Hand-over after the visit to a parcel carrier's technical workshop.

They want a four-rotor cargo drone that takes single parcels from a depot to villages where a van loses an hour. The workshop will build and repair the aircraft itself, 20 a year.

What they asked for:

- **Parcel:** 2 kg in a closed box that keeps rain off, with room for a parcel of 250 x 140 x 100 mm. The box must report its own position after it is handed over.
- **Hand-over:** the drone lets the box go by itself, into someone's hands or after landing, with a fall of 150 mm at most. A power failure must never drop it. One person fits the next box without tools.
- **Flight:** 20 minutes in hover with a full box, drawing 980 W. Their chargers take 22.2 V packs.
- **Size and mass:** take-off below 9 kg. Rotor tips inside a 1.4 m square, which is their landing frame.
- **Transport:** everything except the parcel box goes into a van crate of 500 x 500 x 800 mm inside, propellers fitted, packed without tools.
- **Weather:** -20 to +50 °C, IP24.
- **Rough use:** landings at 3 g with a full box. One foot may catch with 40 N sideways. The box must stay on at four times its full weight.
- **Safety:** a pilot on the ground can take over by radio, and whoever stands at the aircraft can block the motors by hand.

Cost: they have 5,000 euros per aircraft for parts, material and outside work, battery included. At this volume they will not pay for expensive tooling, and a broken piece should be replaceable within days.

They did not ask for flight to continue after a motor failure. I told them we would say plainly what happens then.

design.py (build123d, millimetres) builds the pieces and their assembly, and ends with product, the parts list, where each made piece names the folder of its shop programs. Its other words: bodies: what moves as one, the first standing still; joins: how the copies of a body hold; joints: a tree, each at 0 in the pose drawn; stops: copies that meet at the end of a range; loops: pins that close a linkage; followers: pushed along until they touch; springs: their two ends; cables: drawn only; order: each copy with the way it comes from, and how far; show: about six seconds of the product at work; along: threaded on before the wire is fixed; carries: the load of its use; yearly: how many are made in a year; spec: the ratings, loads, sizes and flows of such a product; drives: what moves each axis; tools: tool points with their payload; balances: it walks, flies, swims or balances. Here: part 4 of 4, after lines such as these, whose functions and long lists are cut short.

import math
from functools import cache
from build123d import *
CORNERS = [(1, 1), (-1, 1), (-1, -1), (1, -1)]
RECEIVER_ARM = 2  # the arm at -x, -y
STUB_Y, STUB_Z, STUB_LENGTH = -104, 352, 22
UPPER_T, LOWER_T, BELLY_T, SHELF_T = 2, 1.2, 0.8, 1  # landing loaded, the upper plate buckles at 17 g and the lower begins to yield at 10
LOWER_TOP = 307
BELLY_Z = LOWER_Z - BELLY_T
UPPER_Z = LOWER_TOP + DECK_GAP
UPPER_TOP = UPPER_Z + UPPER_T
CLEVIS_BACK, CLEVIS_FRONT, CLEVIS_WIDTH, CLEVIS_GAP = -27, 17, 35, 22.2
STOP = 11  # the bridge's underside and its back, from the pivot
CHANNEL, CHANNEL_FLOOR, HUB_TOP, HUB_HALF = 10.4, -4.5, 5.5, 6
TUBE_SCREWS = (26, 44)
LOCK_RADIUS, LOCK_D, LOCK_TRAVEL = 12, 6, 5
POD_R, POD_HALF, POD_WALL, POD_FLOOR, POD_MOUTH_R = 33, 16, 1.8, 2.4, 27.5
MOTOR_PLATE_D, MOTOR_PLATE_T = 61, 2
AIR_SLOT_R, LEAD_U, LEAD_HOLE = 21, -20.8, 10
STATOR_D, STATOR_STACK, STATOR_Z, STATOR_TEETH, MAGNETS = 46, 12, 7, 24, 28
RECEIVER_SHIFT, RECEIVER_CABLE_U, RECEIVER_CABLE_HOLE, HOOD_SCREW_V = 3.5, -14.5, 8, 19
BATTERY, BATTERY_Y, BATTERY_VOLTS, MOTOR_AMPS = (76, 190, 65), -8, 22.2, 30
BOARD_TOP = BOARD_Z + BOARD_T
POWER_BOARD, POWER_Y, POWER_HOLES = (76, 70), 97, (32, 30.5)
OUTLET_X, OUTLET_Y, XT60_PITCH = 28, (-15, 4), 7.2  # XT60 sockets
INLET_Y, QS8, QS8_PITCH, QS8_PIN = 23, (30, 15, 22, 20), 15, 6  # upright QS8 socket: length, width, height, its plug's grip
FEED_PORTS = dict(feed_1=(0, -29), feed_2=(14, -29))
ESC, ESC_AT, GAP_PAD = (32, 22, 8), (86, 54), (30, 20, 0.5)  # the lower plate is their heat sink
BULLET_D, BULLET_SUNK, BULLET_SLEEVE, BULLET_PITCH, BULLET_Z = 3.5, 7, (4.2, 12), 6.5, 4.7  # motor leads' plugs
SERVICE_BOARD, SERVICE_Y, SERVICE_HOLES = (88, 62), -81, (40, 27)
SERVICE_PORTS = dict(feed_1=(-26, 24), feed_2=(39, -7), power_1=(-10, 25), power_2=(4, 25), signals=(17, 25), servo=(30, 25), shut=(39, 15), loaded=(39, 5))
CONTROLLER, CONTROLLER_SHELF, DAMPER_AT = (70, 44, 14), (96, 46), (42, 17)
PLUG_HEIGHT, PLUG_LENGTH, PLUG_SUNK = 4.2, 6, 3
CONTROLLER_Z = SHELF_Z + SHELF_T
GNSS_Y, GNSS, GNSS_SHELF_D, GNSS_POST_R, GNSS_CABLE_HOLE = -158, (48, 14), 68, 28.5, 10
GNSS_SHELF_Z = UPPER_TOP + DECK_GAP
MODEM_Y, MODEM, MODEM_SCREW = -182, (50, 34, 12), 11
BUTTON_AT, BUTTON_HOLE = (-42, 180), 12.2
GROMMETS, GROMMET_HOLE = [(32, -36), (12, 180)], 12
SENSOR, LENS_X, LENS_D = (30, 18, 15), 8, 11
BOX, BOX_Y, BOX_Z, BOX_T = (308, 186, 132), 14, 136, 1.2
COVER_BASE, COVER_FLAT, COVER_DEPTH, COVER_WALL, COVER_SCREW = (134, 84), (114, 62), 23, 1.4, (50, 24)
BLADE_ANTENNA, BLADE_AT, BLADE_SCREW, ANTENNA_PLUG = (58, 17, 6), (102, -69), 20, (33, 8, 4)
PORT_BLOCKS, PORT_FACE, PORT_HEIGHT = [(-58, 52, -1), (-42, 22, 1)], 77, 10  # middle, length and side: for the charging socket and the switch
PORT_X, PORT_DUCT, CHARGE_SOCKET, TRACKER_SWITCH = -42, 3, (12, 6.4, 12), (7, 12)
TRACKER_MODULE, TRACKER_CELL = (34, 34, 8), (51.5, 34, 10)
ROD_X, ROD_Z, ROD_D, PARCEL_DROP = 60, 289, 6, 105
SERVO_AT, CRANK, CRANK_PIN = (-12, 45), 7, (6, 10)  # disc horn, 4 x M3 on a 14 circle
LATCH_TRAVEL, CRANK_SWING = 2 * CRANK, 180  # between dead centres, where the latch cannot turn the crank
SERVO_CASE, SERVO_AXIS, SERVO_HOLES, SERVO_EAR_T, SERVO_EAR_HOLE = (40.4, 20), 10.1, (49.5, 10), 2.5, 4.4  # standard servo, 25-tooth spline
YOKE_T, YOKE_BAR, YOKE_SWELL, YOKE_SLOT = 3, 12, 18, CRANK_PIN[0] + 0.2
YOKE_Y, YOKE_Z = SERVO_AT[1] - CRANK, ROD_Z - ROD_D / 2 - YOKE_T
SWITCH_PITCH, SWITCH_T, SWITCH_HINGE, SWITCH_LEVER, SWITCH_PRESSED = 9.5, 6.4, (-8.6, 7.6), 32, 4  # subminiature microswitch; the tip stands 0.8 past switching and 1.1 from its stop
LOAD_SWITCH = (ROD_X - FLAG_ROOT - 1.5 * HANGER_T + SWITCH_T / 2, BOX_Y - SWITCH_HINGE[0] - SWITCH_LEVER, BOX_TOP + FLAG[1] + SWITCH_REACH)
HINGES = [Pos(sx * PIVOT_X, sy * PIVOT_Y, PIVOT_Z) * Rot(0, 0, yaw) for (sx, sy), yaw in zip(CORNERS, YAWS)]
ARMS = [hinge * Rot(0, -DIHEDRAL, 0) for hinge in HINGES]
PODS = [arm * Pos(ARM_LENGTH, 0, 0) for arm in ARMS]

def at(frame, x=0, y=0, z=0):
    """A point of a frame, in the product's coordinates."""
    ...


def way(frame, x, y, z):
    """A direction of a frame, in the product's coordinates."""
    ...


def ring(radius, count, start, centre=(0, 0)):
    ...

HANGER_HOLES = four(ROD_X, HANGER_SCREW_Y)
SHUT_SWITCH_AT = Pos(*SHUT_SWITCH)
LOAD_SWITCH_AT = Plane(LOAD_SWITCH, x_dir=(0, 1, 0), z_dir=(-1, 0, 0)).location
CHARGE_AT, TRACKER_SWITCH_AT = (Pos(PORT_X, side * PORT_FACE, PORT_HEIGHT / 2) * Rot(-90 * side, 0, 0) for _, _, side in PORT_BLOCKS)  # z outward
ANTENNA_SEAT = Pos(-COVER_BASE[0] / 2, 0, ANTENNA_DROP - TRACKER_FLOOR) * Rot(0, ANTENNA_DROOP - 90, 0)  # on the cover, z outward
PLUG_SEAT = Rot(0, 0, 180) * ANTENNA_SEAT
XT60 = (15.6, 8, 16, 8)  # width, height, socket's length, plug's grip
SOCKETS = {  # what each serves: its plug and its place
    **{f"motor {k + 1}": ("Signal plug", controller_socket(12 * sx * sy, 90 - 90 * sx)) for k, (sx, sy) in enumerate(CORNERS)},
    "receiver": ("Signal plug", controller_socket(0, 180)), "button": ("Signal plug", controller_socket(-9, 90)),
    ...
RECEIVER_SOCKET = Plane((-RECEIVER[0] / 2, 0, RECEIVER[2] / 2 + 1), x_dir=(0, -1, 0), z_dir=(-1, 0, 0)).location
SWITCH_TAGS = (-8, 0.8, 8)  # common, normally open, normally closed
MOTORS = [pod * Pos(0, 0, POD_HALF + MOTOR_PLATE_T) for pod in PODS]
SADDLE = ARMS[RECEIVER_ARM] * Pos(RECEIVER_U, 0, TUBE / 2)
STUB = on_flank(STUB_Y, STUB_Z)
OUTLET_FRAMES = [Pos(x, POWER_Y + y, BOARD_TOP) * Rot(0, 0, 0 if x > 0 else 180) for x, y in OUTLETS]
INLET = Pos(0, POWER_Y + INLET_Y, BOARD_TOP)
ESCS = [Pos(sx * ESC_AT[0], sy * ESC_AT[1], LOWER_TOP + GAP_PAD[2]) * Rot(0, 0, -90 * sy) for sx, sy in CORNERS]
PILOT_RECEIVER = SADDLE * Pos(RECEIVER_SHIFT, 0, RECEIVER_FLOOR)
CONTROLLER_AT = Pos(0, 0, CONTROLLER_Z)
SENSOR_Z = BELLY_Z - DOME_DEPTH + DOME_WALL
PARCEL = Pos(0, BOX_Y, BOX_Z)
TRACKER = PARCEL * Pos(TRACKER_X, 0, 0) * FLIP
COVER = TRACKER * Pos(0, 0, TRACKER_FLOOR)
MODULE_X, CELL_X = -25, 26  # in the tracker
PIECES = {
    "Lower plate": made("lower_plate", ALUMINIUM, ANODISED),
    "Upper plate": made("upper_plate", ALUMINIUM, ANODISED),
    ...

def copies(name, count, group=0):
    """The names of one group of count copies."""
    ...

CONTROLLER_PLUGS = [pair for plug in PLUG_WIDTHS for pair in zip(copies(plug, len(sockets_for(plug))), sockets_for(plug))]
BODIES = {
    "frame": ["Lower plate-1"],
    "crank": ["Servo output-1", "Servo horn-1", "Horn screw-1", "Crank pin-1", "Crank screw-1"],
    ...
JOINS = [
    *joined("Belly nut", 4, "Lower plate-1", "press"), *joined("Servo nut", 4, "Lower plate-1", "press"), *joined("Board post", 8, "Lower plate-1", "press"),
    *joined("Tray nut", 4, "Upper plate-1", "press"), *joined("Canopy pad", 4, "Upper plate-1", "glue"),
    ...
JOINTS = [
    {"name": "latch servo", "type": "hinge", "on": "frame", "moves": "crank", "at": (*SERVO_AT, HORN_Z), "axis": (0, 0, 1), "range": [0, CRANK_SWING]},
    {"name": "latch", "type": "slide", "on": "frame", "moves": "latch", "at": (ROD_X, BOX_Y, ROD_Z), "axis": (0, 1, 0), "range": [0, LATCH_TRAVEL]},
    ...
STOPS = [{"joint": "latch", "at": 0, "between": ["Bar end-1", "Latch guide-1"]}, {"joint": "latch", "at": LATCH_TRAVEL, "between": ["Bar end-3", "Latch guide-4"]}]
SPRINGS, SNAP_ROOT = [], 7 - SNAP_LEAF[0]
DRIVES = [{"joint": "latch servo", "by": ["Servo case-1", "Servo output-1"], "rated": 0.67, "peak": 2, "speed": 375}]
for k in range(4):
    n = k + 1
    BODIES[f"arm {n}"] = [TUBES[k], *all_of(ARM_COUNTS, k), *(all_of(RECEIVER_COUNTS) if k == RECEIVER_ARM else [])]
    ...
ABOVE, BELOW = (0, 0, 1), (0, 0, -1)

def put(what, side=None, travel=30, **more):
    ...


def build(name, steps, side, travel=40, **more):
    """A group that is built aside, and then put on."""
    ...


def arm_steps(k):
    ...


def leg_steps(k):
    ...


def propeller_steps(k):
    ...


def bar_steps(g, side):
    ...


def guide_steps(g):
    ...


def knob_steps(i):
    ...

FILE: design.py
def hanger_steps(n):
    nuts = [f"Hanger nut-{i + 1}" for i, (x, _) in enumerate(HANGER_HOLES) if (x > 0) == (n == 1)]
    return build(f"hanger {n}", [put(f"Hanger-{n}"), put(nuts, ABOVE)], ABOVE)


def rail_steps(g):
    return build(f"rail {g + 1}", [put(f"Lid rail-{g + 1}"), put(copies("Lid nut", 2, g), (0, 1 - 2 * g, 0))], BELOW)


LATCH_STEPS = [
    put("Latch yoke-1"), put(copies("Latch rod", 2), ABOVE), put(copies("Yoke screw", 2), BELOW),
    *[step for g in range(4) for step in guide_steps(g)], *bar_steps(0, (0, 1, 0)), *bar_steps(1, (0, -1, 0)),
]
SWITCH_STEPS = [
    put("Switch bracket-1"), put(["Switch case-1", "Switch lever-1"], BELOW), put(copies("Switch screw", 2), BELOW),
    put(["Switch case-2", "Switch lever-2"], (1, 0, 0)), put(copies("Switch bolt", 2), (1, 0, 0)),
    put(copies("Switch washer", 2), (-1, 0, 0), 10), put(copies("Switch nut", 2), (-1, 0, 0), 10),
]
DECK_STEPS = [
    put("Upper plate-1"), put(copies("Tray nut", 4), BELOW), put(copies("Standoff", 3, 2), ABOVE), put(copies("Standoff screw", 3, 4), BELOW),
    put("Ground plane-1", ABOVE), put(copies("Standoff screw", 3, 5), ABOVE), put("Satellite receiver-1", ABOVE), put(copies("Canopy pad", 4), ABOVE),
]
CANOPY_STEPS = [
    put("Canopy-1"), put(copies("Side gasket", 2) + copies("Nose gasket", 2), BELOW, 15), *knob_steps(0), *knob_steps(1),
    put("Stub antenna-1", way(STUB, 0, 0, 1)), put("Stub antenna nut-1", way(STUB, 0, 0, -1)),
]
COVER_STEPS = [
    put("Tracker cover-1"), put(copies("Cover insert", 4), ABOVE),
    put("Rod antenna-1", way(COVER * ANTENNA_SEAT, 0, 0, 1)), put("Tracker antenna nut-1", way(COVER * ANTENNA_SEAT, 0, 0, -1), 12),
    put("Antenna plug-1", way(COVER * PLUG_SEAT, 0, 0, 1)), put("Tracker antenna nut-2", way(COVER * PLUG_SEAT, 0, 0, -1), 12),
]
LID_STEPS = [
    put("Box lid-1"), *rail_steps(0), *rail_steps(1), *hanger_steps(1), *hanger_steps(2), put(copies("Hanger screw", 4), BELOW),
    put("Lid tracker-1", BELOW), put(copies("Lid tracker washer", 2), ABOVE), put(copies("Lid tracker screw", 2), ABOVE), put(copies("Lid tracker nut", 2), BELOW),
]
PARCEL_STEPS = [
    put("Box wrap-1"), put("Box end-1", (1, 0, 0)), put("Box end-2", (-1, 0, 0)),
    put("Tracker base-1", BELOW), put(copies("Tracker screw", 4), BELOW), put(copies("Tracker washer", 4), ABOVE), put(copies("Tracker nut", 4), ABOVE),
    put("Charging socket-1", (0, 1, 0)), put("Tracker switch-1", (0, -1, 0)),
    put(["Tracker module-1", "Tracker cell-1", "Blade antenna-1"], BELOW), *build("tracker cover", COVER_STEPS, BELOW),
    put(copies("Cover washer", 4) + copies("Blade washer", 2), ABOVE), put(copies("Cover screw", 4) + copies("Blade screw", 2), ABOVE),
    *build("lid", LID_STEPS, ABOVE, 60), put(copies("Lid knob", 2, 0), (0, 1, 0)), put(copies("Lid knob", 2, 1), (0, -1, 0)),
]
ORDER = [
    put("Lower plate-1"), put(copies("Belly nut", 4), ABOVE), put(copies("Servo nut", 4) + copies("Board post", 8), BELOW),
    *[step for k in range(4) for step in (*build(f"arm {k + 1}", arm_steps(k), ABOVE), put(copies("Clevis screw", 4, k), BELOW))],
    put("Belly-1", BELOW), put(copies("Belly screw", 4), BELOW), put(copies("Grommet", 2), ABOVE),
    put(copies("Standoff", 6), ABOVE), put(copies("Standoff screw", 6), BELOW),
    put(copies("Damper", 4), ABOVE),
    put("Telemetry modem-1", ABOVE), put(copies("Modem screw", 2), BELOW),
    put("Arming button-1", BELOW), put("Arming button nut-1", ABOVE),
    *build("camera", [put("Camera dome-1"), put("Landing sensor-1", ABOVE)], BELOW), put(copies("Dome screw", 2), ABOVE),
    put(copies("Loop anchor", 2), BELOW), put(copies("Anchor screw", 4), ABOVE),
    put(["Servo case-1", "Servo output-1"], ABOVE), put(copies("Servo washer", 4), ABOVE), put(copies("Servo screw", 4), ABOVE),
    put("Servo horn-1", BELOW), put("Horn screw-1", BELOW), put("Crank pin-1", BELOW), put("Crank screw-1", BELOW),
    *build("switches", SWITCH_STEPS, BELOW), put(copies("Bracket screw", 2), ABOVE),
    *build("latch", LATCH_STEPS, BELOW), put(copies("Guide screw", 8), ABOVE),
    *build("power board", [put("Power board-1"), put(copies("Arm socket", 4) + ["Battery socket-1"], ABOVE)], ABOVE),
    put("Service board-1", ABOVE), put(copies("Board screw", 8), ABOVE),
    *[put(f"Arm plug-{k + 1}", (CORNERS[k][0], 0, 0), 10) for k in range(4)],
    put("Controller shelf-1", ABOVE), put("Flight controller-1", ABOVE),
    *[put(plug, way(socket, 0, 0, 1), 5) for plug, socket in CONTROLLER_PLUGS],
    put(copies("Thermal pad", 4), ABOVE), put(copies("Speed controller", 4), ABOVE), *[put(copies("Phase plug", 3, k), way(ESCS[k], 1, 0, 0), 10) for k in range(4)],
    *build("upper deck", DECK_STEPS, ABOVE), put(copies("Clevis screw", 16, 1) + copies("Standoff screw", 6, 1), ABOVE),
    put("Battery tray-1", ABOVE), put(copies("Tray screw", 4), ABOVE), put("Battery mat-1", ABOVE),
    *[step for k in range(4) for step in leg_steps(k)],
    put("Battery-1", ABOVE), put(copies("Battery strap", 2), in_place="threaded"), put("Battery plug-1", ABOVE, 15),
    *build("canopy", CANOPY_STEPS, ABOVE, 130), put(copies("Canopy loop", 2), in_place="wound"),  # the loops are stretched over their horns
    *[step for k in range(4) for step in propeller_steps(k)],
    *build("parcel", PARCEL_STEPS, BELOW, 40, aside={copy: (0, LATCH_TRAVEL, 0) for copy in BODIES["latch"]}),
]


# ---------------------------------------------------------------- product: cables

# Rails
#   22.2 V  123 A peak   battery with its 150 A fuse, QS8 anti-spark plug of 150 A (the master switch), shunts, four XT60 outlets
#   22.2 V  1 A          first feed: power board, 3 A fuse, latching plugs, to the service board's first 5 V converter
#   22.2 V  2 A          second feed, with a 3 A fuse and lead of its own, to the second 5 V converter and, through a 1.5 A fuse, to the servo's
#   5 V     2 x 3 A      two converters on the service board, to the flight controller's two inlets
#   6 V     3 A          a third converter, to the latch servo
#   3.7 V   0.2 A        the tracker's own cell, charged through the USB-C socket and switched by the button on its base
# Drivers and inputs
#   motor 1 to 4, 30 A peak   40 A speed controller on the lower plate, with a 14 AWG pair and a signal cable; its over-current trip guards the three phase leads in the arm
#   latch servo               6 V rail, pulse from the flight controller through the service board; servo lead
#   latch shut, box present   a pair each to the service board, and on by the signal cable to the flight controller, which shuts the latch when a box is pushed home
#   current and voltage       amplifier and divider on the power board, by the first feed's cable and the signal cable
#   satellite receiver, landing sensor, modem, pilot receiver   a serial port with 5 V each on the flight controller
#   arming button             a pair to the flight controller's safety input, which stops all four speed controllers
# The harness is sleeved at the hinges and tied to the plates every 80; sleeves and ties are left out

PLUS_X, PLUS_Y, MINUS_X, MINUS_Y = (1, 0, 0), (0, 1, 0), (-1, 0, 0), (0, -1, 0)
PORT_Z, LOW_RUN, HIGH_RUN = CONTROLLER_Z + CONTROLLER[2] / 2, BOARD_TOP + XT60[1] / 2, UPPER_Z - 7
OVER_HUB, IN_TUBE = (HUB_TOP + STOP) / 2, 1.5


def cable(d, colour, *stations):
    return {"d": d, "finish": f"{colour} rubber", "through": list(stations)}


def via(point, heading, frame=Location(), body="frame"):
    return [body, at(frame, *point), way(frame, *heading)]


def service_port(name, aside=0):
    x, y = SERVICE_PORTS[name]
    return x, SERVICE_Y + y + aside, BOARD_TOP


def at_controller(name, heading=BELOW, aside=0):
    """At the back of one of its plugs, going in, or with ABOVE coming out."""
    return via((aside, 0, PLUG_LENGTH - PLUG_SUNK), heading, CONTROLLER_AT * SOCKETS[name][1])


def through_hinge(k, v, lift=0):
    """Into the clevis from behind, over the hub, and along the plug's channel."""
    arm = f"arm {k + 1}"
    return [via((CLEVIS_BACK - 4, v, OVER_HUB + lift), PLUS_X, HINGES[k]), via((HUB_HALF / 2, v, OVER_HUB + lift), PLUS_X, ARMS[k], arm),
            via((TUBE_SCREWS[1], v, IN_TUBE + 2 * lift), PLUS_X, ARMS[k], arm)]


def supply_lead(k, colour, side):
    """From an outlet to the back of a speed controller; the far ones' leads run down the flank and turn."""
    sx, sy = CORNERS[k]
    out, esc_v = sx * side * XT60_PITCH / 2, side * XT60_PITCH / 2
    far = [via((sx * (66 + out), 62, LOW_RUN), MINUS_Y), via((sx * (60 + out), -70, LOW_RUN), MINUS_Y), via((sx * 73, -85 + out, LOW_RUN - 2), (sx, 0, 0))]
    return cable(3.4, colour, via((XT60[2] + XT60[3], side * XT60_PITCH / 2, XT60[1] / 2), PLUS_X, OUTLET_FRAMES[k]), *(far if sy < 0 else []),
                 via((-ESC[0] / 2, esc_v, BULLET_Z), PLUS_X, ESCS[k]))

def phase_lead(k, i):
    """The motor's own lead, 16 AWG: up and back over the speed controller in a loop that pays out for the fold, then along the arm."""
    (sx, sy), arm, place = CORNERS[k], f"arm {k + 1}", i - 1
    end, v, (lead_u, lead_v) = ESC[0] / 2 + BULLET_SLEEVE[1], -3.2 * place, ring(1.8, 3, 60)[i]
    loop = [((end, place * BULLET_PITCH, BULLET_Z), PLUS_X), ((end + 11, place * 5, BULLET_Z + 11), ABOVE), ((end, place * 4, BULLET_Z + 22), MINUS_X),
            ((-14, place * 3.2 - sx * sy * 14, BULLET_Z + 21), MINUS_X)]
    pod = [((-POD_R, v, IN_TUBE), PLUS_X), ((LEAD_U + lead_u, lead_v, POD_HALF), ABOVE), ((LEAD_U + lead_u + 1, lead_v, POD_HALF + MOTOR_PLATE_T + STATOR_Z - 2), (0.3, 0, 1))]
    return cable(3, "black", *[via(*station, ESCS[k]) for station in loop], *through_hinge(k, v, -0.8), *[via(*station, PODS[k], arm) for station in pod])


def arm_cables(k):
    sx, sy = CORNERS[k]
    signal = cable(2, "white", at_controller(f"motor {k + 1}", ABOVE), via((sx * 62, sy * 32, PORT_Z - 2), (sx, sy, 0)), via((-10, 0, ESC[2]), BELOW, ESCS[k]))
    return [supply_lead(k, "red", 1), supply_lead(k, "black", -1), signal, *[phase_lead(k, i) for i in range(3)]]


def battery_cable(colour, side):
    """8 AWG"""
    x, top, bend = side * QS8_PITCH / 2, QS8[2] + QS8[3], 24
    return cable(6.3, colour, via((x, 0, top), ABOVE, INLET), via((x, -bend, top + bend), MINUS_Y, INLET), via((x, BATTERY_Y + BATTERY[1] / 2, BOARD_TOP + top + bend), MINUS_Y))


def feed_cable(name, d, side, turn_y):
    """From the power board down one side of the flight controller to the service board."""
    (x, y), (port_x, port_y, _) = (FEED_PORTS[name][0], POWER_Y + FEED_PORTS[name][1]), service_port(name)
    return cable(d, "grey", via((x, y, BOARD_TOP), ABOVE), via((x + side / 3, y, HIGH_RUN), (side, 0, 0)), via((side, 42, HIGH_RUN), MINUS_Y),
                 via((side, port_y + turn_y, HIGH_RUN), MINUS_Y), via(((port_x + side) / 2, port_y, HIGH_RUN - 2), (-side, 0, 0)), via(service_port(name), BELOW))


def switch_cable(start, port, dx, dy):
    """From a solder tag, up through the grommet, to the service board."""
    x, y = GROMMETS[0][0] + dx, GROMMETS[0][1] + dy
    px, py, pz = service_port(port, dy)
    return cable(1.2, "yellow", *start, via((x, y, BELLY_Z - 4), ABOVE),
                 via((x, y, BOARD_TOP + 3), ABOVE), via((px, py + 8, BOARD_TOP + 13 - dx - dy), MINUS_Y), via((px, py, pz), BELOW))


def shut_cable(tag, dy):
    x, y = GROMMETS[0]
    return switch_cable([via((tag, -9.3, SWITCH_T / 2), MINUS_Y, SHUT_SWITCH_AT), via((x - 1.5, y + dy + 8, BELLY_Z - 14 - dy), MINUS_Y)], "shut", -1.5, dy)


def load_cable(tag, dy):
    """Soldered across its tag."""
    (x, y), flag_x = GROMMETS[0], LOAD_SWITCH[0] - SWITCH_T / 2
    start = [via((tag, -8.3, SWITCH_T / 2 + 1.8 * dy), MINUS_X, LOAD_SWITCH_AT), via((flag_x - 1.8 * dy, y + 12, BELLY_Z - 7), MINUS_Y), via((x + 8, y + dy, BELLY_Z - 11), MINUS_X)]
    return switch_cable(start, "loaded", 1.5, dy)


def button_cable(side):
    x, y = BUTTON_AT
    return cable(1.2, "yellow", via((x + side * 2.5, y, BELLY_Z + 23), ABOVE), via((x + side * 2.5, y - 8, HIGH_RUN), MINUS_Y), via((-14, 148 + side, HIGH_RUN), PLUS_X),
                 via((20 + side, 126, HIGH_RUN), MINUS_Y), via((20 + side, 104, HIGH_RUN), MINUS_Y), via((9 + side, 58, PORT_Z), MINUS_Y), at_controller("button", aside=-side))


def link_cable(name):
    x, y, z = service_port(name)
    return cable(2.6, "grey", via((x, y, z), ABOVE), via((x, y + 12, PORT_Z), PLUS_Y), at_controller(name))


def on_parcel(point, heading, frame=COVER):
    return via(point, heading, frame, "parcel")


RECEIVER_BODY = f"arm {RECEIVER_ARM + 1}"
CABLES = [
    battery_cable("red", 1), battery_cable("black", -1),
    *[run for k in range(4) for run in arm_cables(k)],
    feed_cable("feed_1", 3.5, -56, 17), feed_cable("feed_2", 2.6, 61, 17),
    link_cable("power_1"), link_cable("power_2"), link_cable("signals"),
    cable(2.4, "brown", via((SERVO_AT[0] + SERVO_AXIS, SERVO_AT[1], HIGH_RUN - 1), PLUS_X), via((36, SERVO_AT[1], HIGH_RUN), PLUS_X), via((56, 20, HIGH_RUN), MINUS_Y),  # servo
          via((56, -40, HIGH_RUN), MINUS_Y), via((43, service_port("servo")[1], HIGH_RUN - 1), MINUS_X), via(service_port("servo"), BELOW)),
    *[run(tag, dy) for run in (shut_cable, load_cable) for tag, dy in zip(SWITCH_TAGS, (1.2, -1.2))],
    button_cable(1), button_cable(-1),
    cable(3, "black", via((*GROMMETS[1], SENSOR_Z + SENSOR[2]), ABOVE), via((*GROMMETS[1], BOARD_TOP), ABOVE), via((24, 160, HIGH_RUN), MINUS_Y),  # landing sensor
          via((26, 100, HIGH_RUN), MINUS_Y), via((23, 68, UPPER_Z - 2.5), MINUS_Y), at_controller("landing")),
    cable(3, "black", via((0, GNSS_Y, GNSS_SHELF_Z + SHELF_T), BELOW), via((0, GNSS_Y, UPPER_TOP + 5), BELOW), via((-6, GNSS_Y + 18, HIGH_RUN - 2), (-0.4, 1, 0)),  # satellite receiver
          via((-19, -70, HIGH_RUN), PLUS_Y), at_controller("satellites")),
    cable(3, "black", via((12, MODEM_Y + MODEM[1] / 2, LOWER_TOP + 6), PLUS_Y), via((24, -115, HIGH_RUN), PLUS_Y), via((24, -66, HIGH_RUN), PLUS_Y), at_controller("modem")),  # modem
    cable(1.8, "brown", via((MODEM[0] / 2, MODEM_Y, LOWER_TOP + 6), PLUS_X), via((48, -168, UPPER_Z - 5), (0, 0.6, 1)), via((58, -120, STUB_Z), PLUS_Y),  # its coaxial lead,
          via((58, 30, STUB_Z), PLUS_Y), via((76, 48, STUB_Z), PLUS_X), via((94, 30, STUB_Z), MINUS_Y),  # with a loop that lets the canopy be laid aside
          via((94, STUB_Y + 20, STUB_Z), MINUS_Y), via((0, 0, -9), ABOVE, STUB)),
    cable(1.6, "grey", at_controller("receiver", ABOVE), via((-52, -24, PORT_Z + 2), MINUS_Y), via((-64, -88, HIGH_RUN + 3), (-0.7, -1, 0)), *through_hinge(RECEIVER_ARM, 1.6, 1.6),  # pilot receiver
          via((RECEIVER_CABLE_U, 0, 0), ABOVE, SADDLE, RECEIVER_BODY), via((0, 0, PLUG_LENGTH - PLUG_SUNK), BELOW, PILOT_RECEIVER * RECEIVER_SOCKET, RECEIVER_BODY)),
    *[cable(1.2, colour, on_parcel((CELL_X - TRACKER_CELL[0] / 2, y, 4), MINUS_X), on_parcel((MODULE_X + TRACKER_MODULE[0] / 2, y, 4), MINUS_X))  # tracker
      for colour, y in (("red", 6), ("black", -6))],
    *[cable(2.2, "black", on_parcel((0, 0, -depth), BELOW, TRACKER * place), on_parcel((0, 0, COVER_BASE[1] / 2 - PORT_FACE - 6), BELOW, TRACKER * place),  # charging socket and switch
            on_parcel((6, 0, TRACKER_MODULE[1] / 2 - PORT_FACE), BELOW, TRACKER * place)) for place, depth in ((CHARGE_AT, CHARGE_SOCKET[2]), (TRACKER_SWITCH_AT, TRACKER_SWITCH[1]))],
    cable(1.3, "brown", on_parcel((MODULE_X - TRACKER_MODULE[0] / 2, 0, 6), MINUS_X), on_parcel((0, 0, -9), ABOVE, COVER * ANTENNA_SEAT)),
    cable(1.3, "brown", on_parcel((MODULE_X, 0, TRACKER_MODULE[2]), ABOVE), on_parcel((MODULE_X + 12, 0, 14), PLUS_X), on_parcel((0, 0, -9), ABOVE, COVER * PLUG_SEAT)),
    cable(1.3, "white", on_parcel((0, 0, ANTENNA_PLUG[0]), ABOVE, COVER * PLUG_SEAT), on_parcel((BLADE_AT[0] - 14, -28, -3), MINUS_Y, PARCEL),
          on_parcel((BLADE_AT[0] - 14, BLADE_AT[1] + BLADE_ANTENNA[1] / 2, -2.5), MINUS_Y, PARCEL)),
]


# ---------------------------------------------------------------- product

def every(joint, value):
    return {f"{joint} {n}": value for n in range(1, 5)}


SHOW = [
    {"move": every("rotor", 1080), "seconds": 1.5, "steady": True},
    {"move": {"latch servo": CRANK_SWING}, "seconds": 0.5},
    {"move": {"parcel": PARCEL_DROP}, "seconds": 0.5},
    {"move": {"latch servo": 0}, "seconds": 0.5},
    {"move": every("lock", LOCK_TRAVEL), "seconds": 0.3},
    {"move": every("fold", 45), "seconds": 1},
    {"move": every("fold", 0), "seconds": 1},
    {"move": every("lock", 0), "seconds": 0.3},
    {"move": every("rotor", 2160), "seconds": 1.5, "steady": True},
]

product = {
    "name": "Parcel quadcopter",
    "yearly": 20,
    "pieces": PIECES,
    "bodies": BODIES,
    "joins": JOINS,
    "joints": JOINTS,
    "stops": STOPS,
    "springs": SPRINGS,
    "loops": [{"between": ["latch", "crank"], "type": "slot", "at": (SERVO_AT[0], YOKE_Y, YOKE_Z + YOKE_T / 2), "axis": (0, 0, 1), "along": (1, 0, 0)}],
    "followers": [
        {"joint": "shut lever", "between": ["Switch lever-1", "Latch yoke-1"], "toward": 1},
        {"joint": "load lever", "between": ["Switch lever-2", "Hanger-1"], "toward": 1},
    ],
    "drives": DRIVES,
    "tools": [{"on": "Box wrap-1", "at": (0, BOX_Y, BOX_Z + BOX_T), "payload_kg": 2}],
    "balances": True,
    "cables": CABLES,
    "order": ORDER,
    "carries": [{"on": ["Box wrap-1"], "newtons": 20}],
    "show": SHOW,
    "spec": {
        "grams": 5700,
        "volts": BATTERY_VOLTS,
        "watts": 980,  # hovering at 8.2 kg: 20 minutes take 327 of the battery's 355 Wh
        "run_hours": 0.33,
        "ip": 24,  # the arms' notches and the pods stay open and drain; what lies behind them is varnished, potted or cased
        "work": [{"drive": "latch servo", "by": "motor", "out": "latch", "travel": LATCH_TRAVEL, "newtons": 30, "rated": 670}],  # the rods' friction under a full box
        "loads": [{"on": f"Motor plate-{k + 1}", "newtons": 36, "way": way(MOTORS[k], 0, 0, 1)} for k in range(4)]  # full thrust
                 + [{"on": f"Hanger-{n}", "newtons": 50, "way": BELOW} for n in (1, 2)]  # four times the full box
                 + [{"on": f"Lid rail-{n}", "newtons": 50, "way": BELOW} for n in (1, 2)]
                 + [{"on": f"Foot-{k + 1}", "newtons": 60, "way": ABOVE} for k in range(4)]  # a firm landing, 3 g
                 + [{"on": "Foot-1", "newtons": 40, "way": way(HINGES[0], 0, 1, 0)}],  # one foot catches in a drift
    },
}
